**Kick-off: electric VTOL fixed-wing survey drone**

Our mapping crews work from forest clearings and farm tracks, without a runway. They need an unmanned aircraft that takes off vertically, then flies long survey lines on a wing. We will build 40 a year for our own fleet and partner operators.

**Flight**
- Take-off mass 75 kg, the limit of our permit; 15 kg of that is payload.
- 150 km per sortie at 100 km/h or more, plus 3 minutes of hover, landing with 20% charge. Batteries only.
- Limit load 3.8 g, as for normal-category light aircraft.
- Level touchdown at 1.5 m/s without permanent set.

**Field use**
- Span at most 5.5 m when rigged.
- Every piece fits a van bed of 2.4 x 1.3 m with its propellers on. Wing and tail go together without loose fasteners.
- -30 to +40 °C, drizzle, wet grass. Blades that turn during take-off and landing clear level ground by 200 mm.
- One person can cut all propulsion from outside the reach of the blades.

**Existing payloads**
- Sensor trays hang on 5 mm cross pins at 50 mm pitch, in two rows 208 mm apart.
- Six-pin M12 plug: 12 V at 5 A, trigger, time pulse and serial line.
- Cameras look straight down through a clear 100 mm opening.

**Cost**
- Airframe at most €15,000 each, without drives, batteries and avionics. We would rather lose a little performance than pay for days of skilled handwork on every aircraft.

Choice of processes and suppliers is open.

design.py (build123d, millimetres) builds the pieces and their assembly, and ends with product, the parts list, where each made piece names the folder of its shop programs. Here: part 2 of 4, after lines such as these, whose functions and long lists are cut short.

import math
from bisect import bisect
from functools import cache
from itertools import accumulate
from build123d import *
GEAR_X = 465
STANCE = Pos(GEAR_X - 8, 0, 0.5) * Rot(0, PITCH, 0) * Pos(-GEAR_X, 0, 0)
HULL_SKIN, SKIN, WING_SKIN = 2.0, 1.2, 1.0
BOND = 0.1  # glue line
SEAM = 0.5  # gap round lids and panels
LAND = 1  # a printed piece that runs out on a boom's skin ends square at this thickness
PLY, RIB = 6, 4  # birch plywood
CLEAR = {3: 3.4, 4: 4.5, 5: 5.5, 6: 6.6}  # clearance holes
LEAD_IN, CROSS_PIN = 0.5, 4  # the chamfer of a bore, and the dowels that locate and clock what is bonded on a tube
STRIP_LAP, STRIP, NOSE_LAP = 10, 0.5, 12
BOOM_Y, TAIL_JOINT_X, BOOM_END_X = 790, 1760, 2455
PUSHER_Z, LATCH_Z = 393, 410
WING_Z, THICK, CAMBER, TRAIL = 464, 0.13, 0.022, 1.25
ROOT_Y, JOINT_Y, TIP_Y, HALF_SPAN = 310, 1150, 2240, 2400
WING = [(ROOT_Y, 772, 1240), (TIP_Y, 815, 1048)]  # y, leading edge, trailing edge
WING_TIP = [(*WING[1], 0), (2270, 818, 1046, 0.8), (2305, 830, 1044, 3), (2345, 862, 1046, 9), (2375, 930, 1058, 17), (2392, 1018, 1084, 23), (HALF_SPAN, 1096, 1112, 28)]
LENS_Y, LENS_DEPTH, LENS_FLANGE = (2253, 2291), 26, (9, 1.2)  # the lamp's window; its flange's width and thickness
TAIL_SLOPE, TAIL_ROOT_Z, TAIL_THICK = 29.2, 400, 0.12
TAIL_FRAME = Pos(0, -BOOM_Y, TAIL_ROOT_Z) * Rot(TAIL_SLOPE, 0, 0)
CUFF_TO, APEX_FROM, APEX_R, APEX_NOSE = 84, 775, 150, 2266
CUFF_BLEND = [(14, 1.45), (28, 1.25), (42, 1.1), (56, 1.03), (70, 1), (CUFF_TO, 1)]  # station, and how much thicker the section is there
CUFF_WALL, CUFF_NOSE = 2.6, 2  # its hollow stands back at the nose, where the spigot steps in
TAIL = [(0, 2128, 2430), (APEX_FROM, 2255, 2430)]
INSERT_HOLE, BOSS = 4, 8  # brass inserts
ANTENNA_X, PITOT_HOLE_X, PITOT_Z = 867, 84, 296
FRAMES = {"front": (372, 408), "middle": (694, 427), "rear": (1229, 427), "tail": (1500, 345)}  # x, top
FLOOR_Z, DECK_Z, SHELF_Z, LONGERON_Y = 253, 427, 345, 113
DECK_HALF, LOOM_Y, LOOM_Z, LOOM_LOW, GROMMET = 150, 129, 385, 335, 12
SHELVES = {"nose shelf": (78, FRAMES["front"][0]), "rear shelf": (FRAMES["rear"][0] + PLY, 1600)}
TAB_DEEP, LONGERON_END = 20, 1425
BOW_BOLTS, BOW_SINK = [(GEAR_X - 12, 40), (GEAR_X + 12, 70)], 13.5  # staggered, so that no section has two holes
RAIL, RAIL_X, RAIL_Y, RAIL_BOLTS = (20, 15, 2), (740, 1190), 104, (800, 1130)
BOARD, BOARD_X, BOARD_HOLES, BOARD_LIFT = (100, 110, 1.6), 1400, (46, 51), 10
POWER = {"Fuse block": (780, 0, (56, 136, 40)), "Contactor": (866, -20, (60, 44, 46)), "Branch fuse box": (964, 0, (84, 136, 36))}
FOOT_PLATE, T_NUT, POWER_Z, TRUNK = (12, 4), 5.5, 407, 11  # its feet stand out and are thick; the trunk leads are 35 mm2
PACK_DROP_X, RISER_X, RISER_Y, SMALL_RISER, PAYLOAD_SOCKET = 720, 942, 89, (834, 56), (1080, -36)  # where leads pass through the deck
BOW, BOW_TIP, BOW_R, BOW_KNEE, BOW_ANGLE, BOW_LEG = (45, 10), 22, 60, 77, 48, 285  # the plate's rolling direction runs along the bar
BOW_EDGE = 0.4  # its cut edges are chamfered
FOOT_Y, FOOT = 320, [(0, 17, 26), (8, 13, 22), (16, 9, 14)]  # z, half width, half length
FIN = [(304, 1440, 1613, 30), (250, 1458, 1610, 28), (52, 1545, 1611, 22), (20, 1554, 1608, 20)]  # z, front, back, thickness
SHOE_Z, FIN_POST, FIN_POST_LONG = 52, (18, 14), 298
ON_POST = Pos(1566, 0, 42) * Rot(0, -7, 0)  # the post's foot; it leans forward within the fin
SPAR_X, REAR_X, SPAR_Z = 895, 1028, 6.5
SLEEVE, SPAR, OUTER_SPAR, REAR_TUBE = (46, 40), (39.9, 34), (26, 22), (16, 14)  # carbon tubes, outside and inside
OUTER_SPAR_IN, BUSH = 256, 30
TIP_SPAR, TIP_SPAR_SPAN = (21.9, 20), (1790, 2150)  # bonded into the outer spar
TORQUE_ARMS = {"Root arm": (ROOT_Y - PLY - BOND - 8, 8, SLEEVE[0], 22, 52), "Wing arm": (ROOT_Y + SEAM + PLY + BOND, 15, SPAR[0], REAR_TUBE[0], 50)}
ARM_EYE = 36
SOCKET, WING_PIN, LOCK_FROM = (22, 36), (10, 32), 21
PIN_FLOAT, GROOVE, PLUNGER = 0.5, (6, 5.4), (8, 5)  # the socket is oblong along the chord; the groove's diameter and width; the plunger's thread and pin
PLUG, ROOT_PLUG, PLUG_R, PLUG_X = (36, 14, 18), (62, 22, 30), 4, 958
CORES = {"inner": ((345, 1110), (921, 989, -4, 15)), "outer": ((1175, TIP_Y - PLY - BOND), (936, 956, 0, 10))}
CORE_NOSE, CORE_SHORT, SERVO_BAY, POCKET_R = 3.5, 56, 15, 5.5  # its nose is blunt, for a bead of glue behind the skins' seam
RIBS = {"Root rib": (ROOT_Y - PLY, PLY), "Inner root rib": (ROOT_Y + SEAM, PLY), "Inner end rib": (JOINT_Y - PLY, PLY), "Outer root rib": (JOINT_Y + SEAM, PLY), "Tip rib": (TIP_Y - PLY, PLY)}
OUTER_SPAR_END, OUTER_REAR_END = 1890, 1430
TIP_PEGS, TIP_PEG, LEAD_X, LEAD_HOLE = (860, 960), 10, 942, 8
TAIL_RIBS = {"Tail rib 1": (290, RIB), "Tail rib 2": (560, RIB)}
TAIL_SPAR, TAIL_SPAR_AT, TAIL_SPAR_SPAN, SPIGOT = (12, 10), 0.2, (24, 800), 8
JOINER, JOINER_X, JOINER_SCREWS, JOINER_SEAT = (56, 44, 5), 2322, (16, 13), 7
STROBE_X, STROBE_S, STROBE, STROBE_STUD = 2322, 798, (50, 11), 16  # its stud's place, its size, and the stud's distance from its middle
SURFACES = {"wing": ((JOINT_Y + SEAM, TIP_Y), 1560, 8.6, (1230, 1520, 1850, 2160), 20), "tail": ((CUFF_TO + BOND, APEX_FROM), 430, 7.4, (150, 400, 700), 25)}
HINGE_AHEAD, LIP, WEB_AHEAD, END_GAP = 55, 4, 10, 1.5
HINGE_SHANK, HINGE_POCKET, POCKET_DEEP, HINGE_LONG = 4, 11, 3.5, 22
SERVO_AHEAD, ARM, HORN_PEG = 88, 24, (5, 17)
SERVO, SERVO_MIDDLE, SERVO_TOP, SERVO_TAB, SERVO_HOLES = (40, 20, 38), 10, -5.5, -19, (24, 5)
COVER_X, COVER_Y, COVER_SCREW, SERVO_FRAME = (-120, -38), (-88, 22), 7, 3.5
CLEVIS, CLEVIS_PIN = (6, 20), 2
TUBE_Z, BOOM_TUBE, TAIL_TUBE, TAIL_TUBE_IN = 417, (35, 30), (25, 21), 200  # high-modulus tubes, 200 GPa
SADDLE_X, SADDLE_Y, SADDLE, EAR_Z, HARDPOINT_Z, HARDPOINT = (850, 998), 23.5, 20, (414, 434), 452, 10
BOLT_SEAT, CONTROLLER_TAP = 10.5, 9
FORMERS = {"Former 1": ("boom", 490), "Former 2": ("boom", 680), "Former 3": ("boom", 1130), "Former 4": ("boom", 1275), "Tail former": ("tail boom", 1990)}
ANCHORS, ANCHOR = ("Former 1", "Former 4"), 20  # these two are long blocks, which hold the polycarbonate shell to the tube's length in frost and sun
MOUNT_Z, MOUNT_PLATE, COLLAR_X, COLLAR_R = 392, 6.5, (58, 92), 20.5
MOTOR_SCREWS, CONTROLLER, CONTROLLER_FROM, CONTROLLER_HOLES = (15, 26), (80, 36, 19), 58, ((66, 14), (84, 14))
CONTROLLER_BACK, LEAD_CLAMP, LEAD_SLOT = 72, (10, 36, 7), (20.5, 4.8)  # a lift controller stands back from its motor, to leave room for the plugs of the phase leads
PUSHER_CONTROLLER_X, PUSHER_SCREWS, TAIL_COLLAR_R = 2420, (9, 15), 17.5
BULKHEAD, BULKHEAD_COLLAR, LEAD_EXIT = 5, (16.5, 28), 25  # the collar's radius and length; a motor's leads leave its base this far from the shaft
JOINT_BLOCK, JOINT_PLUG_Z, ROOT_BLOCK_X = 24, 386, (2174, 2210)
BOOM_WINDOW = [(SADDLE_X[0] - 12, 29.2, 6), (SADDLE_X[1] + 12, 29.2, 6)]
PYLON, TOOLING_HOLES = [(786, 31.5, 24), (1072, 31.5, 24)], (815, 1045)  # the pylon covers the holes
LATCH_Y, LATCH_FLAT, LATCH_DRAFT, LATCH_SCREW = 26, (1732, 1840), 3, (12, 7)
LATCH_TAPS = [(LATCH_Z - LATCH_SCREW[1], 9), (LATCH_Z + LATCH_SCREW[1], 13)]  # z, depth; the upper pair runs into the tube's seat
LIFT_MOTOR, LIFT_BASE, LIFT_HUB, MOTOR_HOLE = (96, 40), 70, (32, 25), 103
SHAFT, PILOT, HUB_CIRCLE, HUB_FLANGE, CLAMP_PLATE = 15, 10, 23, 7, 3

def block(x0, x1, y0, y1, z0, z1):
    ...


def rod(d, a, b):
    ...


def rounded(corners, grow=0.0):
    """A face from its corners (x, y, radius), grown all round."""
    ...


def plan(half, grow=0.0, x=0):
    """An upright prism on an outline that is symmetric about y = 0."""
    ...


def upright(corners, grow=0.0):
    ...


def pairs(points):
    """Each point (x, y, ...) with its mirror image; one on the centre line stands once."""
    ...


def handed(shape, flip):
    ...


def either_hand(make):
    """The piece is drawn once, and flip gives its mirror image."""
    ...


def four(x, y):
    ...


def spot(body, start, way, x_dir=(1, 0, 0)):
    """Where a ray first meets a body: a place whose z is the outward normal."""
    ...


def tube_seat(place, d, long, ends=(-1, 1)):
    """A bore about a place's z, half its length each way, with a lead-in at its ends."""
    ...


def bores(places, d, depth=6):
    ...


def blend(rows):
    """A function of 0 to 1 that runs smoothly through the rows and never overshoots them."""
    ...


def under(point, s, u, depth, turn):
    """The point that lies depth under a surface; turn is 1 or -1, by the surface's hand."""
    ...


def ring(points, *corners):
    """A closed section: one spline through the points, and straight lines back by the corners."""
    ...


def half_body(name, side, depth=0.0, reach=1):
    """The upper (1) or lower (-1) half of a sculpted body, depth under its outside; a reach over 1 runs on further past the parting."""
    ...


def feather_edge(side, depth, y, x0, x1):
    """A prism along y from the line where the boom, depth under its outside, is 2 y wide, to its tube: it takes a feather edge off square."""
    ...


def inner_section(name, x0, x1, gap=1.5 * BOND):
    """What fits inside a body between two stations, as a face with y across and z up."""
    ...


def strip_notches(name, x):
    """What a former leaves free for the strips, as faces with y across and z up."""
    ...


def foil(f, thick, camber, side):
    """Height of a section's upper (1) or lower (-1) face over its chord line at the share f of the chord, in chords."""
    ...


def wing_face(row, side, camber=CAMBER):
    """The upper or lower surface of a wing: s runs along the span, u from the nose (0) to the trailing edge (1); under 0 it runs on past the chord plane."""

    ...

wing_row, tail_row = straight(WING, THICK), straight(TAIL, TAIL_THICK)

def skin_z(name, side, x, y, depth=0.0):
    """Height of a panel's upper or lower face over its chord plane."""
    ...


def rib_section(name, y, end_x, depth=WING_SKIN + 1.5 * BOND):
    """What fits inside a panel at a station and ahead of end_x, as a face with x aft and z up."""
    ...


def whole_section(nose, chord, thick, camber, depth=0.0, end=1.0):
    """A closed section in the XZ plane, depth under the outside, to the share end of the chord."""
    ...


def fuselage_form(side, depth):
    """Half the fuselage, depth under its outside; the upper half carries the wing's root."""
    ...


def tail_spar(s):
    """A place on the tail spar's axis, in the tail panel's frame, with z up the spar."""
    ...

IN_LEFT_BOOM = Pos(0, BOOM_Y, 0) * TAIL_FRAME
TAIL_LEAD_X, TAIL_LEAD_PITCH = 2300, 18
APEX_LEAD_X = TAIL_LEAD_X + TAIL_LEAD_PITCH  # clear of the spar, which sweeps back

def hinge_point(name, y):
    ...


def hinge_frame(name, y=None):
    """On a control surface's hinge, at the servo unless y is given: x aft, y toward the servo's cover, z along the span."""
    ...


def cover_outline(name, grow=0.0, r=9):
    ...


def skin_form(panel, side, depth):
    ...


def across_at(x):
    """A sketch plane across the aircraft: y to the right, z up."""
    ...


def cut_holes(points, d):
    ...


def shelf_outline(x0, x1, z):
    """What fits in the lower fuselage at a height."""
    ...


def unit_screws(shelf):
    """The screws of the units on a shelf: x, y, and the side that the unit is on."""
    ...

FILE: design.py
def make_shelf(which):
    x0, x1 = SHELVES[which]
    with BuildPart() as shelf:
        with BuildSketch(Plane.XY.offset(SHELF_Z)):
            add(shelf_outline(x0 + BOND, x1 - BOND, SHELF_Z))
            add(cut_holes([p[:2] for p in unit_screws(which)], CLEAR[3]), mode=Mode.SUBTRACT)
            if which == "rear shelf":
                add(cut_holes([(BOARD_X + dx, dy) for dx, dy in four(*BOARD_HOLES)], CLEAR[3]), mode=Mode.SUBTRACT)
                add(cut_holes([(BOARD_X, 0)], 70), mode=Mode.SUBTRACT)
            else:
                add(cut_holes(pairs([(228, 66), (318, 84)]), 56), mode=Mode.SUBTRACT)
        extrude(amount=RIB)
    return shelf.part


def power_feet(name):
    """The four screws of a unit that hangs under the deck, from its middle."""
    long, wide, _ = POWER[name][2]
    return four((long + FOOT_PLATE[0]) / 2, wide / 2 - 8)


def make_deck():
    x0, x1 = FRAMES["middle"][0], FRAMES["rear"][0] + PLY
    with BuildPart() as deck:
        with BuildSketch(Plane.XY.offset(DECK_Z)):
            with Locations(((x0 + x1) / 2, 0)):
                RectangleRounded(x1 - x0, 2 * DECK_HALF, 4)
            with Locations(*pairs([(x0, LONGERON_Y + PLY / 2)])):
                Rectangle(2 * (PLY + BOND), PLY + 2 * BOND, mode=Mode.SUBTRACT)
            add(cut_holes([p[:2] for p in unit_screws("deck")], CLEAR[3]), mode=Mode.SUBTRACT)
            add(cut_holes([(x + dx, y + dy) for name, (x, y, _) in POWER.items() for dx, dy in power_feet(name)], T_NUT), mode=Mode.SUBTRACT)
            add(cut_holes(pairs([(x, RAIL_Y) for x in RAIL_BOLTS]), CLEAR[5]), mode=Mode.SUBTRACT)
            add([*cut_holes(pairs([SMALL_RISER]), 22), *cut_holes([PAYLOAD_SOCKET], 12.2)], mode=Mode.SUBTRACT)
            with Locations((PACK_DROP_X, 0)):
                RectangleRounded(24, 144, 8, mode=Mode.SUBTRACT)
            with Locations(*pairs([(RISER_X + 25, RISER_Y - 1)])):
                RectangleRounded(64, 12, 5, mode=Mode.SUBTRACT)
        extrude(amount=RIB)
    return deck.part


def make_longeron():
    """Walls the battery bay, bridges the cargo door, carries the spars and comes down on the rear shelf, which takes the fin. It stands on y = 0."""
    (front, front_top), (middle, middle_top), rear = FRAMES["front"], FRAMES["middle"], FRAMES["rear"][0] + PLY
    floor, deck, shelf = FLOOR_Z + PLY, DECK_Z + RIB, SHELF_Z + RIB
    roof = [(x, spot(fuselage_form(1, HULL_SKIN), (x, LONGERON_Y + PLY, 900), (0, 0, -1)).position.Z - 1.5 * BOND) for x in (rear, *range(1200, 799, -20))]
    with BuildPart() as longeron:
        with BuildSketch(Plane.XZ):
            with BuildLine():
                Spline(roof)
                Polyline(roof[-1], (720, 494), (560, 482), (front, front_top), (front, front_top - TAB_DEEP), (front + PLY + BOND, front_top - TAB_DEEP), (front + PLY + BOND, floor + 24), (470, floor), (middle - BOND, floor))
                Polyline((middle - BOND, floor), (middle - BOND, middle_top - TAB_DEEP), (middle + PLY, middle_top - TAB_DEEP), (middle + PLY, deck), (rear + BOND, deck))
                Polyline((rear + BOND, deck), (rear + BOND, shelf), (LONGERON_END, shelf), (LONGERON_END, shelf + 24), (1264, 478), roof[0])
            make_face()
            add([*cut_holes([(SPAR_X, WING_Z + SPAR_Z)], SLEEVE[0] + 2 * BOND), *cut_holes([(REAR_X, WING_Z + SPAR_Z)], REAR_TUBE[0] + 2 * BOND)], mode=Mode.SUBTRACT)
            with Locations((970, 463)):
                RectangleRounded(76, 36, 12, mode=Mode.SUBTRACT)
            with Locations((458, 340), (612, 350)):
                RectangleRounded(96, 104, 30, mode=Mode.SUBTRACT)
            add([*cut_holes([(1100, 464), (1170, 461)], 32), *cut_holes([(1288, 396)], 50)], mode=Mode.SUBTRACT)
        extrude(amount=PLY / 2, both=True)
    return longeron.part


RAIL_HOLES, RAIL_PIN, RAIL_PIN_Z = range(RAIL_X[0] + 25, RAIL_X[1], 50), 5, 9


def make_payload_rail():
    """A channel that hangs by its back, with holes for the payload's pins."""
    wide, deep, wall = RAIL
    with BuildPart() as rail:
        with BuildSketch(across_at(RAIL_X[0])):
            Rectangle(wide, deep, align=(Align.CENTER, Align.MIN))
            with Locations((0, wall)):
                Rectangle(wide - 2 * wall, deep, align=(Align.CENTER, Align.MIN), mode=Mode.SUBTRACT)
        extrude(amount=RAIL_X[1] - RAIL_X[0])
        with Locations(*[(x, 0, wall) for x in RAIL_BOLTS]):
            Hole(CLEAR[5] / 2)
        add([rod(RAIL_PIN, (x, -wide, RAIL_PIN_Z), (x, wide, RAIL_PIN_Z)) for x in RAIL_HOLES], mode=Mode.SUBTRACT)
    return rail.part


def make_io_board():
    with BuildPart() as board:
        with BuildSketch():
            RectangleRounded(*BOARD[:2], 3)
            add(cut_holes(four(*BOARD_HOLES), 3.2), mode=Mode.SUBTRACT)
        extrude(amount=BOARD[2])
    return board.part


# ---------------------------------------------------------------- undercarriage and probe
LEG = Pos(0, BOW_KNEE, FLOOR_Z - BOW[1] - BOW_R) * Rot(-BOW_ANGLE, 0, 0) * Pos(0, 0, BOW_R)  # the right leg's root, on its underside; y runs down the leg


def leg_outline(grow=0.0):
    return [(hand * (wide / 2 + grow), y) for hand, wide, y in ((1, BOW[0], 0), (1, BOW_TIP, BOW_LEG + grow), (-1, BOW_TIP, BOW_LEG + grow), (-1, BOW[0], 0))]


def bow_section(wide):
    """Across the bar, from its underside up."""
    with BuildSketch() as section:
        Rectangle(wide, BOW[1], align=(Align.CENTER, Align.MIN))
        chamfer(section.vertices(), BOW_EDGE)
    return Rot(90, 0, 0) * section.face()


def make_spring_bow():
    wide, thick = BOW
    with BuildPart() as bow:
        extrude(Pos(0, 0, FLOOR_Z - thick) * bow_section(wide), BOW_KNEE, (0, 1, 0))
        revolve(bow.faces().sort_by(Axis.Y)[-1], Axis((0, BOW_KNEE, FLOOR_Z - thick - BOW_R), (-1, 0, 0)), BOW_ANGLE)
        loft([LEG * bow_section(wide), LEG * Pos(0, BOW_LEG, 0) * bow_section(BOW_TIP)], ruled=True)
        with Locations(*[(x - GEAR_X, y, FLOOR_Z) for x, y in BOW_BOLTS]):
            Hole(CLEAR[6] / 2)
        mirror(about=Plane.XZ)
    return bow.part


ON_FOOT = Pos(0, FOOT_Y, 0) * Rot(0, 0, 90)


def make_foot():
    leg = Plane(ON_FOOT.inverse() * LEG)
    with BuildPart() as foot:
        with BuildSketch():
            Ellipse(*FOOT[0][1:])
        extrude(amount=FOOT[1][0])
        fillet(foot.edges().filter_by(GeomType.ELLIPSE), 3)
        for z, wide, long in FOOT[1:]:
            with BuildSketch(Plane.XY.offset(z)):
                Ellipse(wide, long)
        loft()
        with BuildSketch(Plane(leg.location * Pos(0, BOW_LEG + 3, BOW[1] / 2) * Rot(90, 0, 0))):
            RectangleRounded(BOW_TIP + 8, BOW[1] + 6, 4)
        extrude(amount=22)
        with BuildSketch(leg.offset(-1.5 * BOND)):
            Polygon(*leg_outline(1.5 * BOND), align=None)
        extrude(amount=BOW[1] + 3 * BOND, mode=Mode.SUBTRACT)
    return foot.part


def fin_body(rows, depth=0.0, end=1.0):
    return Solid.make_loft([Pos(0, 0, z) * Rot(90, 0, 0) * whole_section(x0, x1 - x0, thick / (x1 - x0), 0, depth, end) for z, x0, x1, thick in rows], ruled=True)


def fin_post_hole():
    return ON_POST * rod(FIN_POST[0] + 2 * BOND, (0, 0, 0), (0, 0, FIN_POST_LONG))


def make_fin_socket():
    """It stands between the belly and the rear shelf, with a flange on each; the post bottoms in it"""
    x0, top = FRAMES["tail"][0] + PLY + BOND, SHELF_Z - BOND
    flange = plan([(x0, 30, 4), (x0 + 58, 30, 14)])
    with BuildPart() as socket:
        add((flange & block(0, 2000, -50, 50, 200, 320)) - half_body("fuselage", -1, HULL_SKIN + 3))
        add([flange & block(0, 2000, -50, 50, top - 4, top), ON_POST * rod(FIN_POST[0] + 8, (0, 0, 200), (0, 0, FIN_POST_LONG + 4))])
        add(half_body("fuselage", -1, HULL_SKIN + BOND) & block(0, 2000, -50, 50, 200, top), mode=Mode.INTERSECT)
        add(fin_post_hole(), mode=Mode.SUBTRACT)
    return socket.part


def make_fin():
    with BuildPart() as fin:
        add(fin_body(FIN[:3]))
        add(fin_body(FIN[:3], 2, 0.75) & ON_POST * block(-200, -FIN_POST[0] / 2 - 3, -50, 50, 50, 400), mode=Mode.SUBTRACT)
        add([half_body("fuselage", -1, -BOND), fin_post_hole()], mode=Mode.SUBTRACT)
    return fin.part


def make_fin_shoe():
    with BuildPart() as shoe:
        add(fin_body([(SHOE_Z - BOND, *FIN[2][1:]), FIN[3]]))
        add([STANCE.inverse() * block(1400, 1800, -50, 50, -50, 0), fin_post_hole()], mode=Mode.SUBTRACT)
    return shoe.part


PITOT, PITOT_X, PITOT_FAIRING_X, COVER_SPAN, EYE = 7, (14, 74), 56, (9, 49), (13, -8)


def make_pitot_fairing():
    with BuildPart() as fairing:
        for x, wide, high in ((PITOT_FAIRING_X, 5.5, 5.5), (70, 8, 9), (88, 10, 13), (114, 7, 11)):
            with BuildSketch(across_at(x)):
                with Locations((0, PITOT_Z)):
                    Ellipse(wide, high)
        loft()
        add([half_body("fuselage", -1, -BOND), rod(PITOT + 2 * BOND, (50, 0, PITOT_Z), (PITOT_X[1], 0, PITOT_Z)), rod(PITOT - 0.5, (50, 0, PITOT_Z), (100, 0, PITOT_Z))], mode=Mode.SUBTRACT)
    return fairing.part


# ---------------------------------------------------------------- inside the wing
def plug_window(size=PLUG):
    return rounded([(a, b, PLUG_R) for a, b in ((-size[0] / 2, -size[1] / 2), (size[0] / 2, -size[1] / 2), (size[0] / 2, size[1] / 2), (-size[0] / 2, size[1] / 2))], BOND)


def web_front(name, y):
    return hinge_point(name, y).X - (WEB_AHEAD + PLY) / hinge_frame(name).z_axis.direction.Y - BOND


def lightening(name, y, xs):
    """Round holes on the camber line that leave a rim of 6."""
    spans = [(x, skin_z(name, 1, x, y), skin_z(name, -1, x, y)) for x in xs]
    return [Pos(x, round((top + bottom) / 2)) * Face(Wire.make_circle(round(top - bottom - 16) / 2)) for x, top, bottom in spans if top - bottom > 22]


def make_rib(rib):
    """It closes the end of a panel, and stands on y = 0 in the wing's frame."""
    y, thick = RIBS[rib]
    outer = y > JOINT_Y
    _, nose, tail, _ = wing_row(y + thick)
    spar = {"Root rib": SLEEVE[0], "Inner end rib": BUSH, "Tip rib": None}.get(rib, (OUTER_SPAR if outer else SPAR)[0])
    with BuildPart() as part:
        with BuildSketch(Plane.XZ):
            add(rib_section("wing", y + thick, web_front("wing", y + thick) if outer else tail - CORE_SHORT, (HULL_SKIN if rib == "Root rib" else WING_SKIN) + 1.5 * BOND))
            if spar:
                add([*cut_holes([(SPAR_X, SPAR_Z)], spar + 2 * BOND), *cut_holes([(REAR_X, SPAR_Z)], SOCKET[0] + 2 * BOND)], mode=Mode.SUBTRACT)
                add(lightening("wing", y + thick, [round((nose + SPAR_X - spar / 2) / 2) + 6, *([] if outer else range(REAR_X + 44, int(tail) - 80, 44))]), mode=Mode.SUBTRACT)
                add(Pos(PLUG_X, SPAR_Z) * plug_window(ROOT_PLUG if y < BOOM_Y else PLUG), mode=Mode.SUBTRACT)
            else:
                add([*cut_holes([(x, SPAR_Z - 2) for x in TIP_PEGS], TIP_PEG + 2 * BOND), *cut_holes([(LEAD_X, SPAR_Z - 2)], LEAD_HOLE)], mode=Mode.SUBTRACT)
        extrude(amount=thick / 2, both=True)
    return part.part


def core_plan(panel):
    """The corners of a core, seen from above."""
    y0, y1 = CORES[panel][0]
    front = lambda y: (wing_row(y)[1] + CORE_NOSE, y)
    back = lambda y: (web_front("wing", y) if panel == "outer" else wing_row(y)[2] - CORE_SHORT, y)
    return [front(y0), back(y0), back(y1), front(y1)]


def core_grooves(panel):
    """The beds of the tubes: x, and the radius at each station y. One that ends inside the core ends round."""
    (y0, y1), r = CORES[panel][0], lambda tube: tube[0] / 2 + BOND
    if panel == "inner":
        return [(x, [(y0 - 20, r(tube)), (y1 + 20, r(tube))]) for x, tube in ((SPAR_X, SPAR), (REAR_X, REAR_TUBE))]
    spar = [(y0 - 20, r(OUTER_SPAR)), (OUTER_SPAR_END + 2, r(OUTER_SPAR)), (OUTER_SPAR_END + 32, r(TIP_SPAR)), (TIP_SPAR_SPAN[1] + 2, r(TIP_SPAR))]
    return [(SPAR_X, spar), (REAR_X, [(y0 - 20, r(REAR_TUBE)), (OUTER_REAR_END + 2, r(REAR_TUBE))])]


def core_pockets(panel, side):
    """Outlines seen from above, each with its depth from the chord plane."""
    (y0, y1), (x0, x1, *duct) = CORES[panel]
    box = lambda x0, x1, y0, y1: [(x, y, POCKET_R) for x, y in ((x0, y0), (x1, y0), (x1, y1), (x0, y1))]
    ducts, through = [(box(x0, x1, y0 - 20, y1 + 20), abs(duct[side > 0]))] if duct[side > 0] else [], 40
    if panel == "inner":
        slots = [(y - HARDPOINT / 2 - 1, y + HARDPOINT / 2 + 1) for y in (BOOM_Y - SADDLE_Y, BOOM_Y + SADDLE_Y)]
        return ducts + [(box(830, 1049, *span), through) for span in (slots if side > 0 else [(slots[0][0] - 1, slots[1][1] + 1)])]
    grow = -5 if side > 0 else 8
    corners = [(hinge_frame("wing") * Pos(COVER_X[a] + (2 * a - 1) * grow, 0, COVER_Y[b] + (2 * b - 1) * grow)).position for a, b in ((0, 0), (1, 0), (1, 1), (0, 1))]
    return ducts + [([(p.X, p.Y, 14) for p in corners], SERVO_BAY if side > 0 else through)]


@either_hand
def make_core(panel, side):
    """Rigid polystyrene foam of 35 kg/m3, bonded to its skin all over and to the tubes. Held so, the skin wrinkles at 29 MPa and bears 13 at 3.8 g"""
    with BuildPart() as core:
        with BuildSketch(Plane.XY.offset(side * BOND / 2)):
            Polygon(*core_plan(panel), align=None)
        extrude(amount=side * 80)
        add(skin_form(panel, side, WING_SKIN + BOND), mode=Mode.INTERSECT)
        for x, stations in core_grooves(panel):
            (first, _), (last, r) = stations[0], stations[-1]
            with BuildSketch(Plane.XY.offset(SPAR_Z)) as half:
                with BuildLine():
                    Polyline((x, last + r), (x, first), *((x + r, y) for y, r in stations))
                    RadiusArc((x + r, last), (x, last + r), -r)
                make_face()
            revolve(axis=Axis((x, 0, SPAR_Z), (0, 1, 0)), mode=Mode.SUBTRACT)
            if side > 0:
                extrude(half.sketch + half.sketch.mirror(Plane.YZ.offset(x)), SPAR_Z, (0, 0, -1), mode=Mode.SUBTRACT)
        for corners, deep in core_pockets(panel, side):
            extrude(rounded(corners), deep, (0, 0, side), mode=Mode.SUBTRACT)
    return core.part


def make_nose_strip():
    """Folded into the tail's leading edge, it laps both skins"""
    sections = []
    for s in (CUFF_TO + SPIGOT + 1, APEX_FROM - SPIGOT - 1):
        _, nose, tail, _ = tail_row(s)
        runs = []
        for depth in (WING_SKIN + BOND, WING_SKIN + BOND + STRIP):
            half = [under(wing_face(tail_row, 1, 0), s, math.sqrt((NOSE_LAP - 2) / (tail - nose)) * k / 5, depth, -1) for k in range(1, 6)]
            runs.append([*(Vector(p.X, s, p.Z) for p in half[::-1]), Vector(nose + depth, s, 0), *(Vector(p.X, s, -p.Z) for p in half)])
        sections.append(Wire([Edge.make_spline(runs[0]), Edge.make_line(runs[0][-1], runs[1][-1]), Edge.make_spline(runs[1][::-1]), Edge.make_line(runs[1][0], runs[0][0])]))
    with BuildPart() as strip:
        add(Solid.make_loft(sections, ruled=True))
    return strip.part


def make_tail_rib(rib):
    s, thick = TAIL_RIBS[rib]
    with BuildPart() as part:
        with BuildSketch(Plane.XZ):
            add(rib_section("tail", s + thick, web_front("tail", s + thick)))
            with Locations((tail_spar(s + thick / 2).position.X, 0)):
                SlotOverall(TAIL_SPAR[0] + 0.9, TAIL_SPAR[0] + 2 * BOND, mode=Mode.SUBTRACT)  # the spar is swept
            add(cut_holes([(TAIL_LEAD_X, 0)], LEAD_HOLE + 2), mode=Mode.SUBTRACT)
            with Locations((tail_row(s + thick)[1], 0)):
                Rectangle(2 * NOSE_LAP, 40, mode=Mode.SUBTRACT)
        extrude(amount=thick / 2, both=True)
    return part.part


def make_torque_arm(arm):
    """It stands on y = 0, in the wing's frame; the connector passes through its window."""
    _, thick, spar, pin, ring = TORQUE_ARMS[arm]
    taper = math.asin((ring - ARM_EYE) / 2 / (REAR_X - SPAR_X))
    tangent = [(x + d / 2 * math.sin(taper), d / 2 * math.cos(taper)) for x, d in ((SPAR_X, ring), (REAR_X, ARM_EYE))]
    with BuildPart() as part:
        with BuildSketch(Plane.XZ):
            Polygon(*[(x, SPAR_Z + side * z) for side in (-1, 1) for x, z in tangent[::-side]], align=None)
            add([*cut_holes([(SPAR_X, SPAR_Z)], ring), *cut_holes([(REAR_X, SPAR_Z)], ARM_EYE)])
            with Locations((PLUG_X, SPAR_Z)):
                RectangleRounded(ROOT_PLUG[0] + 2, ROOT_PLUG[1] + 2, PLUG_R + 1, mode=Mode.SUBTRACT)
        extrude(amount=thick / 2, both=True)
        add([tube_seat(Pos(x, 0, SPAR_Z) * Rot(90, 0, 0), d, thick) for x, d in ((SPAR_X, spar + BOND), (REAR_X, pin + 2 * BOND))], mode=Mode.SUBTRACT)
    return part.part


ARCH = (922, 986, 474)


def make_hardpoint():
    """Two of these on the spars take each boom's bolts; the cables pass under the arch. It stands on y = 0."""
    (x0, x1, top), foot, axis = ARCH, HARDPOINT_Z, WING_Z + SPAR_Z
    with BuildPart() as part:
        with BuildSketch(Plane.XZ) as outline:
            add(rounded([(836, foot, 3), (x0, foot, 3), (x0, top, 6), (x1, top, 6), (x1, foot, 3), (1012, foot, 20), (1043, 458, 4), (1043, 483, 4), (960, 486, 200), (836, 486, 6)]))
            with Locations((SPAR_X, axis)):
                Circle(23.5)
            fillet([v for v in outline.vertices() if abs(math.hypot(v.X - SPAR_X, v.Y - axis) - 23.5) < 0.01], 6)
        extrude(amount=HARDPOINT / 2, both=True)
        add([tube_seat(Pos(x, 0, axis) * Rot(90, 0, 0), tube[0] + BOND, HARDPOINT) for x, tube in ((SPAR_X, SPAR), (REAR_X, REAR_TUBE))], mode=Mode.SUBTRACT)
        add([rod(6, (x, 0, foot), (x, 0, 500)) for x in SADDLE_X], mode=Mode.SUBTRACT)  # M6
    return part.part


def turned(*profile):
    """A solid of revolution about z from its profile (diameter, z)."""
    with BuildPart() as part:
        with BuildSketch(Plane.XZ):
            Polygon(*[(d / 2, z) for d, z in profile], align=None)
        revolve(axis=Axis.Z)
    return part.part


def make_bush(outside, bore, neck=None):
    """Bonded into a tube; a thinner tube slides into it from z = 0."""
    outside, bore, c = outside - BOND, bore + BOND, 0.5
    mouth = [(neck - 2 * c, 0), (neck, c), (neck, PLY), (outside, PLY)] if neck else [(outside - 2 * c, 0), (outside, c)]
    return turned((bore + 2 * c, 0), *mouth, (outside, BUSH - c), (outside - 2 * c, BUSH), (bore, BUSH), (bore, c))


def make_wing_pin():
    """Its conical nose pushes the plunger aside, which then drops into the groove. Its collar sits in the root rib and its shank in the rear tube."""
    (d, long), shank = WING_PIN, REAR_TUBE[1] - BOND
    d, (near, far) = d - 0.04, (LOCK_FROM + SEAM + way * GROOVE[1] / 2 for way in (-1, 1))
    return turned((0, -PLY - 20), (shank - 1, -PLY - 20), (shank, -PLY - 19.5), (shank, -PLY), (SOCKET[0], -PLY), (SOCKET[0], 0), (d, 0), (d, near), (GROOVE[0], near), (GROOVE[0], far), (d, far), (d, long - 5), (d - 5, long), (0, long))


def socket_blank():
    (d, long), shank = SOCKET, REAR_TUBE[1] - BOND
    return turned((WING_PIN[0] + 2, 0), (d - 1, 0), (d, 0.5), (d, long), (shank, long), (shank, long + 19.5), (shank - 1, long + 20), (WING_PIN[0], long + 20), (WING_PIN[0], 1))


def make_wing_socket():
    """Its bore is oblong along the chord, so that the pin takes the wing's torque and the spar alone sets its place."""
    with BuildPart() as socket:
        add(socket_blank())
        with BuildSketch():
            SlotCenterToCenter(2 * PIN_FLOAT, WING_PIN[0], rotation=90)
        extrude(amount=WING_PIN[1], mode=Mode.SUBTRACT)
        add(rod(PLUNGER[0], (0, 0, LOCK_FROM), (SOCKET[0], 0, LOCK_FROM)), mode=Mode.SUBTRACT)  # M8 x 1
    return socket.part


# ---------------------------------------------------------------- wing tips
def tip_body(depth=0.0, first=0.0, last=1.0, end=1.0):
    row = blend(WING_TIP)
    rows = [row(first + (last - first) * k / 14) for k in range(15)]
    return Solid.make_loft([Pos(0, y, rise) * whole_section(nose, tail - nose, THICK, CAMBER, depth, end) for y, nose, tail, rise in rows])


LENS_BACK, LAMP_Y = WING[1][1] + LENS_DEPTH, sum(LENS_Y) / 2


def lens_outline(grow=0.0):
    return upright([(780, LENS_Y[0], 2), (LENS_BACK, LENS_Y[0], 15), (LENS_BACK, LENS_Y[1], 15), (780, LENS_Y[1], 2)], grow)


def lens_flange(gap=0.0):
    """The lens's rim lies flush in a rebate round the window."""
    return lens_outline(LENS_FLANGE[0] + gap) - tip_body(LENS_FLANGE[1] + gap, 0, 0.5, 0.8)


@either_hand
def make_wing_tip():
    with BuildPart() as tip:
        add(tip_body())
        add(tip_body(1.6, 0.015, 0.5, 0.8) - lens_outline(LENS_FLANGE[0] + 1.6), mode=Mode.SUBTRACT)
        add([rod(TIP_PEG, (x, TIP_Y - 4, SPAR_Z - 2), (x, TIP_Y + 1, SPAR_Z - 2)) for x in TIP_PEGS])
        add(lens_flange(2 * BOND), mode=Mode.SUBTRACT)
        add([lens_outline(BOND), rod(5, (LENS_BACK, LAMP_Y, 2), (LENS_BACK + LENS_FLANGE[0] + 6, LAMP_Y, 2))], mode=Mode.SUBTRACT)
        add([rod(LEAD_HOLE, (x, TIP_Y - 1, SPAR_Z - 2), (x, TIP_Y + 6, SPAR_Z - 2)) for x in (SPAR_X, LEAD_X)], mode=Mode.SUBTRACT)
    return tip.part


@either_hand
def make_lens():
    with BuildPart() as lens:
        add(tip_body())
        add(lens_outline() + lens_flange(), mode=Mode.INTERSECT)
        add(rod(6, (LENS_BACK - 10, LAMP_Y, 2), (LENS_BACK, LAMP_Y, 2)), mode=Mode.SUBTRACT)
    return lens.part


# ---------------------------------------------------------------- control surfaces and their servos
def along_hinge(name, y):
    """A station's distance from the servo, along the hinge."""
    return (y - SURFACES[name][1]) / hinge_frame(name).z_axis.direction.Y


def sweep_of(name):
    return math.degrees(math.asin(-hinge_frame(name).z_axis.direction.X))


def droop_of(name):
    return math.degrees(math.atan(hinge_frame(name).position.Z / HINGE_AHEAD))


def surface_section(name):
    """Round enough at the nose to turn between the skins' lips"""
    r = SURFACES[name][2]
    half = [(-round(0.87 * r, 1), r / 2), (0, r), (HINGE_AHEAD, 1.1)]
    return half + [(x, -y) for x, y in half[::-1]]


def surface_span(name):
    y0, y1 = SURFACES[name][0]
    return along_hinge(name, y0 + END_GAP), along_hinge(name, y1 - END_GAP)


def make_surface(name):
    """An aileron or ruddervator, with z along its hinge."""
    z0, z1 = surface_span(name)
    with BuildPart() as surface:
        with BuildSketch(Plane.XY.offset(z0 - 20)):
            Polygon(*surface_section(name), align=None)
        extrude(amount=z1 - z0 + 40, dir=(0, 0, 1))
        for z, keep in ((z0, Keep.TOP), (z1, Keep.BOTTOM)):
            split(bisect_by=Plane(Pos(0, 0, z) * Rot(0, sweep_of(name), 0)), keep=keep)
        for z in (along_hinge(name, y) for y in SURFACES[name][3]):
            for d, deep in ((HINGE_POCKET, POCKET_DEEP), (HINGE_SHANK + BOND, HINGE_LONG + 1)):
                add(Pos(0, 0, z) * Rot(0, 90, 0) * turned((0, -10), (d, -10), (d, deep), (0, deep + 0.3 * d)), mode=Mode.SUBTRACT)
        add(rod(HORN_PEG[0], (HORN_PEG[1], -20, 0), (HORN_PEG[1], 20, 0)), mode=Mode.SUBTRACT)
    return surface.part


def make_hinge_web(name):
    """The rear spar that carries the hinges: z along it, x toward the lower skin."""
    corners = []
    for side, ends in ((-1, (0, 1)), (1, (1, 0))):
        for end in ends:
            y = SURFACES[name][0][end] + (2.5, -0.5)[end]
            hinge = hinge_point(name, y)
            corners.append((hinge.Z - skin_z(name, side, hinge.X - WEB_AHEAD, y, WING_SKIN + 1.5 * BOND), along_hinge(name, y)))
    with BuildPart() as web:
        with BuildSketch(Plane.XZ):
            Polygon(*corners, align=None)
            add(cut_holes([(0, along_hinge(name, y)) for y in SURFACES[name][3]], HINGE_SHANK + 2 * BOND), mode=Mode.SUBTRACT)
        extrude(amount=PLY / 2, both=True)
    return web.part


def make_horn(name):
    """It hangs under its surface, along -z."""
    r, droop = SURFACES[name][2], math.radians(droop_of(name))
    face = lambda x, off: (x, -(r - (r - 1.1) * x / HINGE_AHEAD + off))
    eye = (ARM * math.sin(droop), -ARM * math.cos(droop))
    with BuildPart() as horn:
        with BuildSketch(Plane.XZ):
            Polygon(face(5, BOND), face(5, 2), face(33, 2), face(33, BOND), align=None)
        extrude(amount=7, both=True)
        with BuildSketch(Plane.XZ):
            Polygon(face(6, 1), (eye[0] - 3.2, eye[1] + 1.4), (eye[0] + 2, eye[1] - 2.8), face(31, 1), align=None)
            add(cut_holes([eye], 7))
            add(cut_holes([eye], CLEVIS_PIN + 0.2), mode=Mode.SUBTRACT)
        extrude(amount=1.4, both=True)
        add(rod(HORN_PEG[0] - 2 * BOND, (HORN_PEG[1], 0, face(HORN_PEG[1], 1)[1]), (HORN_PEG[1], 0, -face(HORN_PEG[1], -0.3)[1])))
    return horn.part


SKINNED = {"wing": "outer", "tail": "tail"}

@cache
def cover_screws(name):
    corners = [hinge_frame(name) * Pos(x, 0, z) for x in (COVER_X[0] + COVER_SCREW, COVER_X[1] - COVER_SCREW) for z in (COVER_Y[0] + COVER_SCREW, COVER_Y[1] - COVER_SCREW)]
    return [spot(skin_form(SKINNED[name], -1, 0.0), p.position - Vector(0, 0, 60), (0, 0, 1)) for p in corners]


def servo_screws():
    """In the hinge's frame, on the servo's tabs."""
    return [Pos(SERVO_MIDDLE - SERVO_AHEAD + x, y, SERVO_TAB + 2.5) for x, y in four(*SERVO_HOLES)]


def blister(depth):
    """The fairing over the servo's arm, open to the rear, in the hinge's frame."""
    with BuildPart() as part:
        for x, wide, high in ((COVER_X[0] + 1 + 2 * depth, 4, 9), (-113, 6.5, 22), (-100, 8, ARM + 6), (-80, 8, ARM + 7), (-50 + depth, 7.5, ARM + 6)):
            with BuildSketch(across_at(x)):
                with Locations(((high - depth - 8) / 2, 0)):
                    RectangleRounded(high - depth + 8, 2 * (wide - depth), 0.7 * (wide - depth))
        loft(ruled=True)
    return part.part


@either_hand
def make_servo_cover(name):
    """The servo is screwed to two posts on it, which stand in a thicker field."""
    frame, form = hinge_frame(name), lambda depth: skin_form(SKINNED[name], -1, depth)
    outside = frame * block(-130, -30, 6, 40, -95, 30) - form(WING_SKIN / 2)
    posts = [frame * block(*sorted(SERVO_MIDDLE - SERVO_AHEAD + way * x for x in (SERVO[0] / 2 + 0.3, 28.5)), -8.5, 20, SERVO_TAB - 10, SERVO_TAB) - outside for way in (-1, 1)]
    with BuildPart() as cover:
        add(form(0.0))
        add(cover_outline(name), mode=Mode.INTERSECT)
        add(form(WING_SKIN), mode=Mode.SUBTRACT)
        field = (form(WING_SKIN / 2) & cover_outline(name, -5.6, 21)) - form(SERVO_FRAME)
        servo = [block(-SERVO_AHEAD + SERVO_MIDDLE - x, -SERVO_AHEAD + SERVO_MIDDLE + x, -20, y, z, 8) for x, y, z in ((SERVO[0] / 2 + 0.3, SERVO[1] / 2 + 0.3, SERVO_TOP - SERVO[2] - 4), (29, 9.3, SERVO_TAB))]
        add(field - [frame * room for room in servo])
        add([*posts, frame * blister(0) & outside])
        add([frame * blister(1.4), frame * rod(3, (-SERVO_AHEAD, ARM, 0), (-SERVO_AHEAD, ARM, 12))], mode=Mode.SUBTRACT)
        add([*bores(cover_screws(name), CLEAR[3]), *bores([frame * p for p in servo_screws()], 2.3, 14)], mode=Mode.SUBTRACT)
    return cover.part


@either_hand
def make_servo_ledge(name):
    form = lambda depth: skin_form(SKINNED[name], -1, depth)
    with BuildPart() as ledge:
        add(form(WING_SKIN + BOND))
        add(cover_outline(name, 7), mode=Mode.INTERSECT)
        add([form(SERVO_FRAME), cover_outline(name, -5, 21)], mode=Mode.SUBTRACT)
        add([p * rod(BOSS, (0, 0, -WING_SKIN - 3 * BOND), (0, 0, -6.5)) for p in cover_screws(name)])
        add(bores(cover_screws(name), INSERT_HOLE, 8), mode=Mode.SUBTRACT)
    return ledge.part


# ---------------------------------------------------------------- inside the booms
def make_former(former):
    """It carries the upper skin, and the lower one on a leg; the cables pass on both sides of the leg."""
    name, x = FORMERS[former]
    tube, anchor = (BOOM_TUBE if name == "boom" else TAIL_TUBE)[0], former in ANCHORS
    with BuildPart() as part:
        with BuildSketch(across_at(x)):
            with Locations((0, TUBE_Z - 8)):
                Rectangle(100, 60, align=(Align.CENTER, Align.MIN))
                Rectangle(9, 60, align=(Align.CENTER, Align.MAX))
            add(cut_holes([(0, TUBE_Z)], tube + 9))
            if not anchor:
                add(inner_section(name, x, x + RIB, 1.25 * BOND), mode=Mode.INTERSECT)
            add([*cut_holes([(0, TUBE_Z)], tube + 2 * BOND), *strip_notches(name, x)], mode=Mode.SUBTRACT)
        extrude(amount=ANCHOR if anchor else RIB)
        if anchor:  # a block follows the shell's taper
            add(Solid.make_loft([across_at(at) * inner_section(name, at, at).outer_wire() for at in (x - 1, x + ANCHOR / 2, x + ANCHOR + 1)]), mode=Mode.INTERSECT)
            add(tube_seat(on_tube(x + ANCHOR / 2), tube + 2 * BOND, ANCHOR), mode=Mode.SUBTRACT)
    return part.part


def on_tube(x):
    return Pos(x, 0, TUBE_Z) * Rot(0, 90, 0)


def pin_place(x, upright=False):
    """The middle of a dowel that passes through a boom's tube."""
    return Pos(x, 0, TUBE_Z) * Rot(0 if upright else 90, 0, 0)


def pin_hole(x, upright=False):
    return pin_place(x, upright) * rod(CROSS_PIN, (0, 0, -30), (0, 0, 30))


def make_saddle():
    """A ring on the boom's tube with two ears for the bolts. It stands on x = 0."""
    with BuildPart() as saddle:
        with BuildSketch(across_at(0)) as outline:
            add(cut_holes([(0, TUBE_Z)], 2 * COLLAR_R))
            with Locations((0, sum(EAR_Z) / 2)):
                RectangleRounded(2 * SADDLE_Y + 13, EAR_Z[1] - EAR_Z[0], 1)
            fillet([v for v in outline.vertices() if abs(math.hypot(v.X, v.Y - TUBE_Z) - COLLAR_R) < 0.01 and round(v.Y) in EAR_Z], 4.5)
        extrude(amount=SADDLE / 2, both=True)
        add([tube_seat(on_tube(0), BOOM_TUBE[0] + BOND, SADDLE), pin_hole(0, True)], mode=Mode.SUBTRACT)
        add([rod(BOLT_SEAT, (0, y, 380), (0, y, EAR_Z[0])) for y in (-SADDLE_Y, SADDLE_Y)], mode=Mode.SUBTRACT)
        add([rod(CLEAR[6], (0, y, 380), (0, y, 440)) for y in (-SADDLE_Y, SADDLE_Y)], mode=Mode.SUBTRACT)
    return saddle.part


def make_spacer():
    long = HARDPOINT_Z - EAR_Z[1]
    return turned((CLEAR[6], 0), (9.4, 0), (10, 0.3), (10, long - 0.3), (9.4, long), (CLEAR[6], long))


def collar_section(r):
    with BuildSketch() as section:
        with Locations((0, MOUNT_Z)):
            Rectangle(2 * r, TUBE_Z - MOUNT_Z, align=(Align.CENTER, Align.MIN))
        add(cut_holes([(0, TUBE_Z)], 2 * r))
    return section.face()


COLLAR_MIDDLE, COLLAR_LONG, CLAMP_SCREWS = sum(COLLAR_X) / 2, COLLAR_X[1] - COLLAR_X[0], CONTROLLER_HOLES[1:]


def collar_taps(points):
    return [rod(3, (x, y, MOUNT_Z), (x, y, MOUNT_Z + CONTROLLER_TAP)) for x, y in pairs(points)]  # M3


def make_motor_mount():
    """The motor hangs under the plate, about x = 0. The collar is bonded and dowelled on the tube."""
    with BuildPart() as mount:
        with BuildSketch(Plane.XY.offset(MOUNT_Z)):
            add(rounded([(-24, -34, 9), (24, -34, 20), (48, -COLLAR_R, 20), (COLLAR_X[1], -COLLAR_R, 0.01), (COLLAR_X[1], COLLAR_R, 0.01), (48, COLLAR_R, 20), (24, 34, 20), (-24, 34, 9)]))
            add([*cut_holes(four(*MOTOR_SCREWS), CLEAR[5]), *cut_holes([(0, 0)], 24)], mode=Mode.SUBTRACT)
        extrude(amount=MOUNT_PLATE)
        extrude(across_at(COLLAR_X[0]) * collar_section(COLLAR_R), COLLAR_LONG, (1, 0, 0))
        add([tube_seat(on_tube(COLLAR_MIDDLE), BOOM_TUBE[0] + BOND, COLLAR_LONG, [1]), pin_hole(COLLAR_MIDDLE), *collar_taps(CLAMP_SCREWS)], mode=Mode.SUBTRACT)
    return mount.part


def make_lead_clamp():
    """Holds a lift motor's leads against the mount, clear of the bell. It hangs under z = 0."""
    with BuildPart() as clamp:
        with BuildSketch():
            RectangleRounded(*LEAD_CLAMP[:2], 2)
            add(cut_holes(pairs([(0, CLAMP_SCREWS[0][1])]), CLEAR[3]), mode=Mode.SUBTRACT)
        extrude(amount=-LEAD_CLAMP[2])
        Box(LEAD_CLAMP[0], LEAD_SLOT[0], 2 * LEAD_SLOT[1], mode=Mode.SUBTRACT)
    return clamp.part


def make_controller_mount(r, tube):
    with BuildPart() as mount:
        extrude(across_at(COLLAR_X[0]) * collar_section(r), COLLAR_LONG, (1, 0, 0))
        add([tube_seat(on_tube(COLLAR_MIDDLE), tube[0] + BOND, COLLAR_LONG), *collar_taps(CONTROLLER_HOLES)], mode=Mode.SUBTRACT)
    return mount.part


def make_joint_block(bore):
    """On each side of the tail joint: it holds a tube and a plug, and takes the latch screws. It stands on x = 0."""
    flat = LATCH_Y - SKIN - 1.5 * BOND
    half = [(13, 373.5, 8), (flat - 1.5, 381, 8), (flat, LATCH_Z, 100), (flat - 1.5, 439, 8), (13, 446, 8)]
    with BuildPart() as part:
        with BuildSketch(across_at(0)):
            add(rounded(half + [(-y, z, r) for y, z, r in half[::-1]]))
            add(Pos(0, JOINT_PLUG_Z) * plug_window(), mode=Mode.SUBTRACT)
        extrude(amount=JOINT_BLOCK / 2, both=True)
        add(tube_seat(on_tube(0), bore + BOND, JOINT_BLOCK), mode=Mode.SUBTRACT)
        add([rod(3, (0, hand * 30, z), (0, hand * (flat - deep), z)) for hand in (-1, 1) for z, deep in LATCH_TAPS], mode=Mode.SUBTRACT)  # M3
    return part.part


PUSHER_X = BOOM_END_X + SEAM
BULKHEAD_FROM, BULKHEAD_PIN_X = (PUSHER_X - BULKHEAD - share * BULKHEAD_COLLAR[1] for share in (1, 0.5))


def bulkhead_holes():
    """y, z and diameter: the motor's screws, room for its shaft's end, and the grommet of its leads."""
    return [*((y, PUSHER_Z + z, CLEAR[4]) for z, y in four(*PUSHER_SCREWS)), (0, PUSHER_Z, GROMMET), (0, PUSHER_Z - LEAD_EXIT, GROMMET)]


def make_bulkhead():
    """The pusher's plate, with a collar that is bonded and dowelled on the tail's tube."""
    outline = inner_section("tail boom", BULKHEAD_FROM, PUSHER_X)
    with BuildPart() as part:
        with BuildSketch(across_at(PUSHER_X - BULKHEAD)):
            add(outline)
            add([cut_holes([(y, z)], d)[0] for y, z, d in bulkhead_holes()], mode=Mode.SUBTRACT)
        extrude(amount=BULKHEAD)
        with BuildSketch(across_at(BULKHEAD_FROM)):
            add(cut_holes([(0, TUBE_Z)], 2 * BULKHEAD_COLLAR[0]))
            add(outline, mode=Mode.INTERSECT)
        extrude(amount=BULKHEAD_COLLAR[1])
        add([tube_seat(on_tube((BULKHEAD_FROM + PUSHER_X) / 2), TAIL_TUBE[0] + BOND, PUSHER_X - BULKHEAD_FROM, [-1]), pin_hole(BULKHEAD_PIN_X)], mode=Mode.SUBTRACT)
    return part.part


def make_pylon():
    """Fairs the boom's top into the wing's underside; the glue's bead fills the groove under its lower edges."""
    (front, half, _), (back, _, _) = PYLON
    wing = rib_section("wing", BOOM_Y - half, 1150, -2 * BOND)
    with BuildPart() as pylon:
        add(plan(PYLON) & block(0, 2000, -50, 50, 420, WING_Z))
        add([half_body("boom", 1, -BOND / 2), Solid.extrude(Pos(0, 50, WING_Z) * Rot(90, 0, 0) * wing, (0, -100, 0)), plan(BOOM_WINDOW)], mode=Mode.SUBTRACT)
        add(feather_edge(1, -BOND / 2, half - LAND, front, back), mode=Mode.SUBTRACT)
    return pylon.part


# ---------------------------------------------------------------- tail; the pieces are drawn for the left side
def spar_bore(grow=2 * BOND, span=TAIL_SPAR_SPAN):
    return rod(TAIL_SPAR[0] + grow, *(tail_spar(s).position for s in span))


@either_hand
def make_root_block():
    """It joins the tail's spar to the boom's tube"""
    x0, x1 = ROOT_BLOCK_X
    with BuildPart() as part:
        with BuildSketch(across_at(x0)):
            add(inner_section("tail boom", x0, x1))
            with Locations((0, TUBE_Z - 17)):
                Rectangle(100, 80, align=(Align.CENTER, Align.MAX), mode=Mode.SUBTRACT)
            add([*cut_holes([(0, TUBE_Z)], TAIL_TUBE[0] + 2 * BOND), *strip_notches("tail boom", x0)], mode=Mode.SUBTRACT)
        extrude(amount=x1 - x0)
        add(IN_LEFT_BOOM * spar_bore(), mode=Mode.SUBTRACT)
    return part.part


def tail_section(s, depth=0.0, end=1.0, swell=1.0, back=0.0):
    _, nose, tail, thick = tail_row(s)
    return Pos(0, s, 0) * whole_section(nose + back, tail - nose - back, thick * swell, 0, depth, end)


def spigot(s0, s1):
    """What goes inside the tail's skins."""
    return Solid.extrude(Pos(0, s0, 0) * Rot(90, 0, 0) * rib_section("tail", s1, web_front("tail", s1)), (0, s1 - s0, 0))


def lead_bores(first, s0, s1):
    """Two ways for the leads, which also let the powder out of the hollow."""
    return [rod(LEAD_HOLE, (x, s0, 0), (x, s1, 0)) for x in (first, first + TAIL_LEAD_PITCH)]


@either_hand
def make_tail_cuff():
    """The tail's root, which blends into the boom."""
    boom = [IN_LEFT_BOOM.inverse() * half_body("tail boom", side, -gap * BOND) for side, gap in ((1, 1.5), (-1, 3))]
    with BuildPart() as cuff:
        add([Solid.make_loft([tail_section(s, swell=swell) for s, swell in CUFF_BLEND]), spigot(CUFF_TO - 1, CUFF_TO + SPIGOT)])
        add(Solid.make_loft([tail_section(s, CUFF_WALL, 0.72, back=CUFF_NOSE) for s in (10, CUFF_TO + SPIGOT - 2)], ruled=True), mode=Mode.SUBTRACT)
        add(spar_bore(5, (20, CUFF_TO + SPIGOT - 1.5)))
        add([*boom, spar_bore(span=(10, 200)), *lead_bores(TAIL_LEAD_X, CUFF_TO, CUFF_TO + 2 * SPIGOT)], mode=Mode.SUBTRACT)
    return cuff.part


APEX_Z = TAIL_ROOT_Z + BOOM_Y * math.tan(math.radians(TAIL_SLOPE)) - APEX_R * (1 / math.cos(math.radians(TAIL_SLOPE)) - 1)
APEX = TAIL_FRAME.inverse() * Pos(0, 0, APEX_Z)  # the top of the arch, in the left panel's frame


def apex_body(first, last_angle, depth=0.0, end=1.0):
    """From a station of the panel to where the arch has the slope last_angle."""
    sections = [tail_section(s, depth, end) for s in (first, first + 20)]
    for k in range(5):
        angle = TAIL_SLOPE + (last_angle - TAIL_SLOPE) * k / 4
        nose = APEX_NOSE - 4 * (angle / TAIL_SLOPE) ** 2
        sections.append(APEX * Pos(0, -BOND, -APEX_R) * Rot(angle, 0, 0) * Pos(0, 0, APEX_R) * whole_section(nose, TAIL[1][2] - nose, TAIL_THICK, 0, depth, end))
    return Solid.make_loft(sections)


def joiner_screws():
    """In the frame of the arch's top; they lie in the half that is mirrored to the right."""
    return [Pos(JOINER_X + x, -JOINER_SCREWS[1], -JOINER_SEAT) * Rot(180, 0, 0) for x in (-JOINER_SCREWS[0], JOINER_SCREWS[0])]


def strobe_seat():
    return spot(apex_body(APEX_FROM + BOND, 0), (STROBE_X, STROBE_S, 60), (0, 0, -1))


def make_apex(flip):
    long, wide, thick = (size / 2 + 1.5 * BOND for size in JOINER)
    with BuildPart() as apex:
        add([apex_body(APEX_FROM + BOND, 0), spigot(APEX_FROM - SPIGOT, APEX_FROM + 1)])
        add(apex_body(APEX_FROM + 2, 10, 1.6, 0.8) - spar_bore(5, (APEX_FROM, TAIL_SPAR_SPAN[1] + 2)), mode=Mode.SUBTRACT)
        add([spar_bore(), *lead_bores(APEX_LEAD_X, APEX_FROM - 2 * SPIGOT, APEX_FROM + 4), APEX * block(JOINER_X - long, JOINER_X + long, -wide, wide, -thick, thick)], mode=Mode.SUBTRACT)
        if flip:
            add([APEX * p * shape for p in joiner_screws() for shape in (rod(7, (0, 0, 0), (0, 0, 9)), rod(CLEAR[3], (0, 0, 0), (0, 0, -11)))], mode=Mode.SUBTRACT)
        else:
            add(bores([strobe_seat()], 6 + 2 * BOND, 4), mode=Mode.SUBTRACT)
    return handed(apex.part, flip)


def make_apex_joiner():
    """Bonded into the left half of the arch and screwed into the right one"""
    with BuildPart() as joiner:
        with BuildSketch():
            RectangleRounded(*JOINER[:2], 5)
            add(cut_holes([(x, JOINER_SCREWS[1]) for x in (-JOINER_SCREWS[0], JOINER_SCREWS[0])], 3), mode=Mode.SUBTRACT)  # M3
        extrude(amount=JOINER[2] / 2, both=True)
    return joiner.part


def make_clamp_plate():
    with BuildPart() as plate:
        with BuildSketch():
            Circle(LIFT_HUB[0] / 2 + 2)
            Circle(PILOT / 2, mode=Mode.SUBTRACT)
            with PolarLocations(HUB_CIRCLE / 2, 4):
                Circle(CLEAR[4] / 2, mode=Mode.SUBTRACT)
        extrude(amount=CLAMP_PLATE)
    return plate.part


# ---------------------------------------------------------------- bought units
UP_FROM = (Align.CENTER, Align.CENTER, Align.MIN)
DOWN_FROM = (Align.CENTER, Align.CENTER, Align.MAX)


def make_tube(size, long, *holes):
    """Its ends have a lead-in. holes: the place along it of each dowel, and whether that stands upright."""
    with BuildPart() as tube:
        Cylinder(size[0] / 2, long, align=UP_FROM)
        Hole(size[1] / 2)
        chamfer(tube.edges().filter_by(GeomType.CIRCLE), min((size[0] - size[1]) / 6, 1))
        for z, upright in holes:
            add(Pos(0, 0, z) * Rot(0, 0, 0 if upright else 90) * rod(CROSS_PIN, (-30, 0, 0), (30, 0, 0)), mode=Mode.SUBTRACT)
    return tube.part


def make_stator(motor, base_d, screws, thread):
    """An outrunner's base and wound core, open to the air that its bell draws; z points from its mount to its propeller."""
    d, high = motor
    with BuildPart() as stator:
        Cylinder(base_d / 2, 8, align=UP_FROM)
        with BuildSketch(Plane.XY.offset(8)):
            Circle(d / 2 - 8)
            with PolarLocations(d / 2 - 8, 24):
                Rectangle(12, 4, mode=Mode.SUBTRACT)
        extrude(amount=high - 16)
        with Locations(*[(way * (d / 2 - 23 if base_d < d else LEAD_EXIT), 0, 0) for way in (-1, 1)]):
            Hole(5)
        add([rod(SHAFT + 0.1, (0, 0, 2), (0, 0, high)), *(rod(thread, (x, y, 0), (x, y, 10)) for x, y in four(*screws))], mode=Mode.SUBTRACT)
    return stator.part


def hub_holes():
    return [(HUB_CIRCLE / 2 * math.cos(k * math.pi / 2), HUB_CIRCLE / 2 * math.sin(k * math.pi / 2)) for k in range(4)]


def make_bell(motor, hub, rounding):
    """The outrunner's magnet bell with its shaft and propeller hub: 10 mm pilot, four M4 on a circle of 23."""
    (d, high), face = motor, motor[1] + hub[1]
    with BuildPart() as bell:
        with Locations((0, 0, 8.6)):
            Cylinder(d / 2, high - 8.6, align=UP_FROM)
        fillet(bell.edges().sort_by(Axis.Z)[-1], rounding)
        Cylinder(d / 2 - 7.4, high - 7, align=UP_FROM, mode=Mode.SUBTRACT)
        with BuildSketch(Plane.XY.offset(high)):
            with PolarLocations(0.29 * d, 6):
                Circle(0.09 * d)
        extrude(amount=-8, mode=Mode.SUBTRACT)
        add([rod(SHAFT, (0, 0, 3), (0, 0, face)), rod(hub[0], (0, 0, face - HUB_FLANGE), (0, 0, face)), rod(PILOT - 0.05, (0, 0, face), (0, 0, face + 10))])
        add([rod(4, (x, y, face - HUB_FLANGE), (x, y, face)) for x, y in hub_holes()], mode=Mode.SUBTRACT)
    return bell.part


# Blades: share of the radius, chord in radii, thickness in chords.
CARBON_BLADE = [(0.085, 0.07, 0.32), (0.14, 0.14, 0.13), (0.22, 0.2, 0.09), (0.35, 0.195, 0.08), (0.55, 0.165, 0.08), (0.8, 0.12, 0.08), (0.96, 0.08, 0.08), (1, 0.045, 0.08)]
WOODEN_BLADE = [(0.13, 0.09, 0.55), (0.22, 0.1, 0.32), (0.35, 0.13, 0.18), (0.5, 0.145, 0.13), (0.7, 0.125, 0.11), (0.88, 0.095, 0.1), (0.97, 0.07, 0.09), (1, 0.045, 0.09)]


def make_propeller(d, pitch, hub, rows, spin):
    """Two blades; it pulls toward -z as it turns about z (spin 1) or against it."""
    sections, row, count = [], blend([(share * d / 2, chord * d / 2, thick) for share, chord, thick in [(24 / d, 40 / d, hub / 26), *rows]]), 22
    for r, c, thick in (row(k / count) for k in range(count + 1)):
        angle = math.degrees(math.atan(pitch / (2 * math.pi * r))) * math.tanh((r - 12) / 45) ** 2
        drop = 0.2 * c * math.sin(math.radians(angle))
        shares = [(k / 8) ** 2 for k in range(1, 9)]
        points = [(0.42 - f, -foil(f, thick, 0.03, side) - side * 0.4 * f / c) for side, run in ((1, shares[::-1]), (1, [0]), (-1, shares)) for f in run]
        sections.append(Pos(r, 0, hub / 2 + drop) * Rot(-spin * angle, 0, 0) * ring([Vector(0, spin * c * y, c * z) for y, z in points]))
    blade = Solid.make_loft(sections)
    with BuildPart() as propeller:
        Cylinder(LIFT_HUB[0] / 2 + 2, hub, align=UP_FROM)
        add([blade, blade.rotate(Axis.Z, 180)])
        add([rod(PILOT, (0, 0, -5), (0, 0, 30)), *(rod(4.2, (x, y, -5), (x, y, 30)) for x, y in hub_holes())], mode=Mode.SUBTRACT)
    return propeller.part


def make_controller():
    """A motor controller in a finned case, in the frame of its mount."""
    long, wide, high = CONTROLLER
    with BuildPart() as case:
        with Locations((CONTROLLER_FROM + long / 2, 0, MOUNT_Z)):
            Box(long, wide, high, align=DOWN_FROM)
        fillet(case.edges().filter_by(Axis.X), 2)
        with Locations(*[(CONTROLLER_FROM + long / 2, y, MOUNT_Z - high) for y in range(-9, 10, 3)]):
            Box(long, 2, 16, mode=Mode.SUBTRACT)
        with Locations(*[(CONTROLLER_FROM + long - 22, y, MOUNT_Z - high) for y in (-15, -12, 12, 15)]):
            Box(44, 2, 16, mode=Mode.SUBTRACT)
        with Locations(*[(x, y, MOUNT_Z) for x, y in pairs(CONTROLLER_HOLES)]):
            Hole(CLEAR[3] / 2)
    return case.part


def make_servo_case():
    """40 x 20 body, holes at 48 x 10; its shaft is the z axis."""
    with BuildPart() as case:
        with Locations((SERVO_MIDDLE, 0, SERVO_TOP)):
            Box(*SERVO, align=DOWN_FROM)
        fillet(case.edges().filter_by(Axis.Z), 2)
        with BuildSketch(Plane.XY.offset(SERVO_TAB)):
            with Locations((SERVO_MIDDLE, 0)):
                RectangleRounded(55, SERVO[1] - 2, 2)
            add(cut_holes([(SERVO_MIDDLE + x, y) for x, y in four(*SERVO_HOLES)], CLEAR[3]), mode=Mode.SUBTRACT)
        extrude(amount=2.5)
        add(rod(13, (0, 0, SERVO_TOP), (0, 0, SERVO_TOP + 1.5)))
        add(rod(6, (0, 0, SERVO_TOP - 8), (0, 0, 0)), mode=Mode.SUBTRACT)
    return case.part


def make_servo_arm():
    """The servo's 25-tooth output with its aluminium arm."""
    with BuildPart() as arm:
        with BuildSketch():
            Polygon((0, -5.5), (ARM, -3.5), (ARM, 3.5), (0, 5.5), align=None)
            add([*cut_holes([(0, 0)], 11.2), *cut_holes([(ARM, 0)], 7.1)])
            add(cut_holes([(ARM, 0)], CLEVIS_PIN + 0.06), mode=Mode.SUBTRACT)
        extrude(amount=1.5, both=True)
        add([rod(5.9, (0, 0, SERVO_TOP - 7.5), (0, 0, 0)), rod(5.5, (0, 0, 0), (0, 0, 3.2))])
    return arm.part


def make_clevis():
    wide, long = CLEVIS
    with BuildPart() as clevis:
        with BuildSketch():
            with Locations((4.5, 0)):
                RectangleRounded(15, wide, 2)
            Circle(CLEVIS_PIN / 2, mode=Mode.SUBTRACT)
        extrude(amount=wide / 2, both=True)
        add(rod(wide - 0.4, (10, 0, 0), (long, 0, 0)))
        add([block(-4, 9, -4, 4, -1.6, 1.6), rod(3, (10.5, 0, 0), (long, 0, 0))], mode=Mode.SUBTRACT)
    return clevis.part


def make_hinge_fork():
    with BuildPart() as fork:
        Cylinder(2.5, 4.4)
        add(rod(HINGE_SHANK, (-WEB_AHEAD - PLY, 0, 0), (-1, 0, 0)))  # cut off flush with the web
        Cylinder(2.8, 2.1, mode=Mode.SUBTRACT)
        Cylinder(0.8, 4.4)
    return fork.part


def make_hinge_tongue():
    with BuildPart() as tongue:
        Cylinder(2.4, 1.9)
        add([block(0, 4.5, -1.5, 1.5, -0.95, 0.95), rod(HINGE_SHANK, (3.2, 0, 0), (HINGE_LONG, 0, 0))])
        Hole(0.85)
    return tongue.part
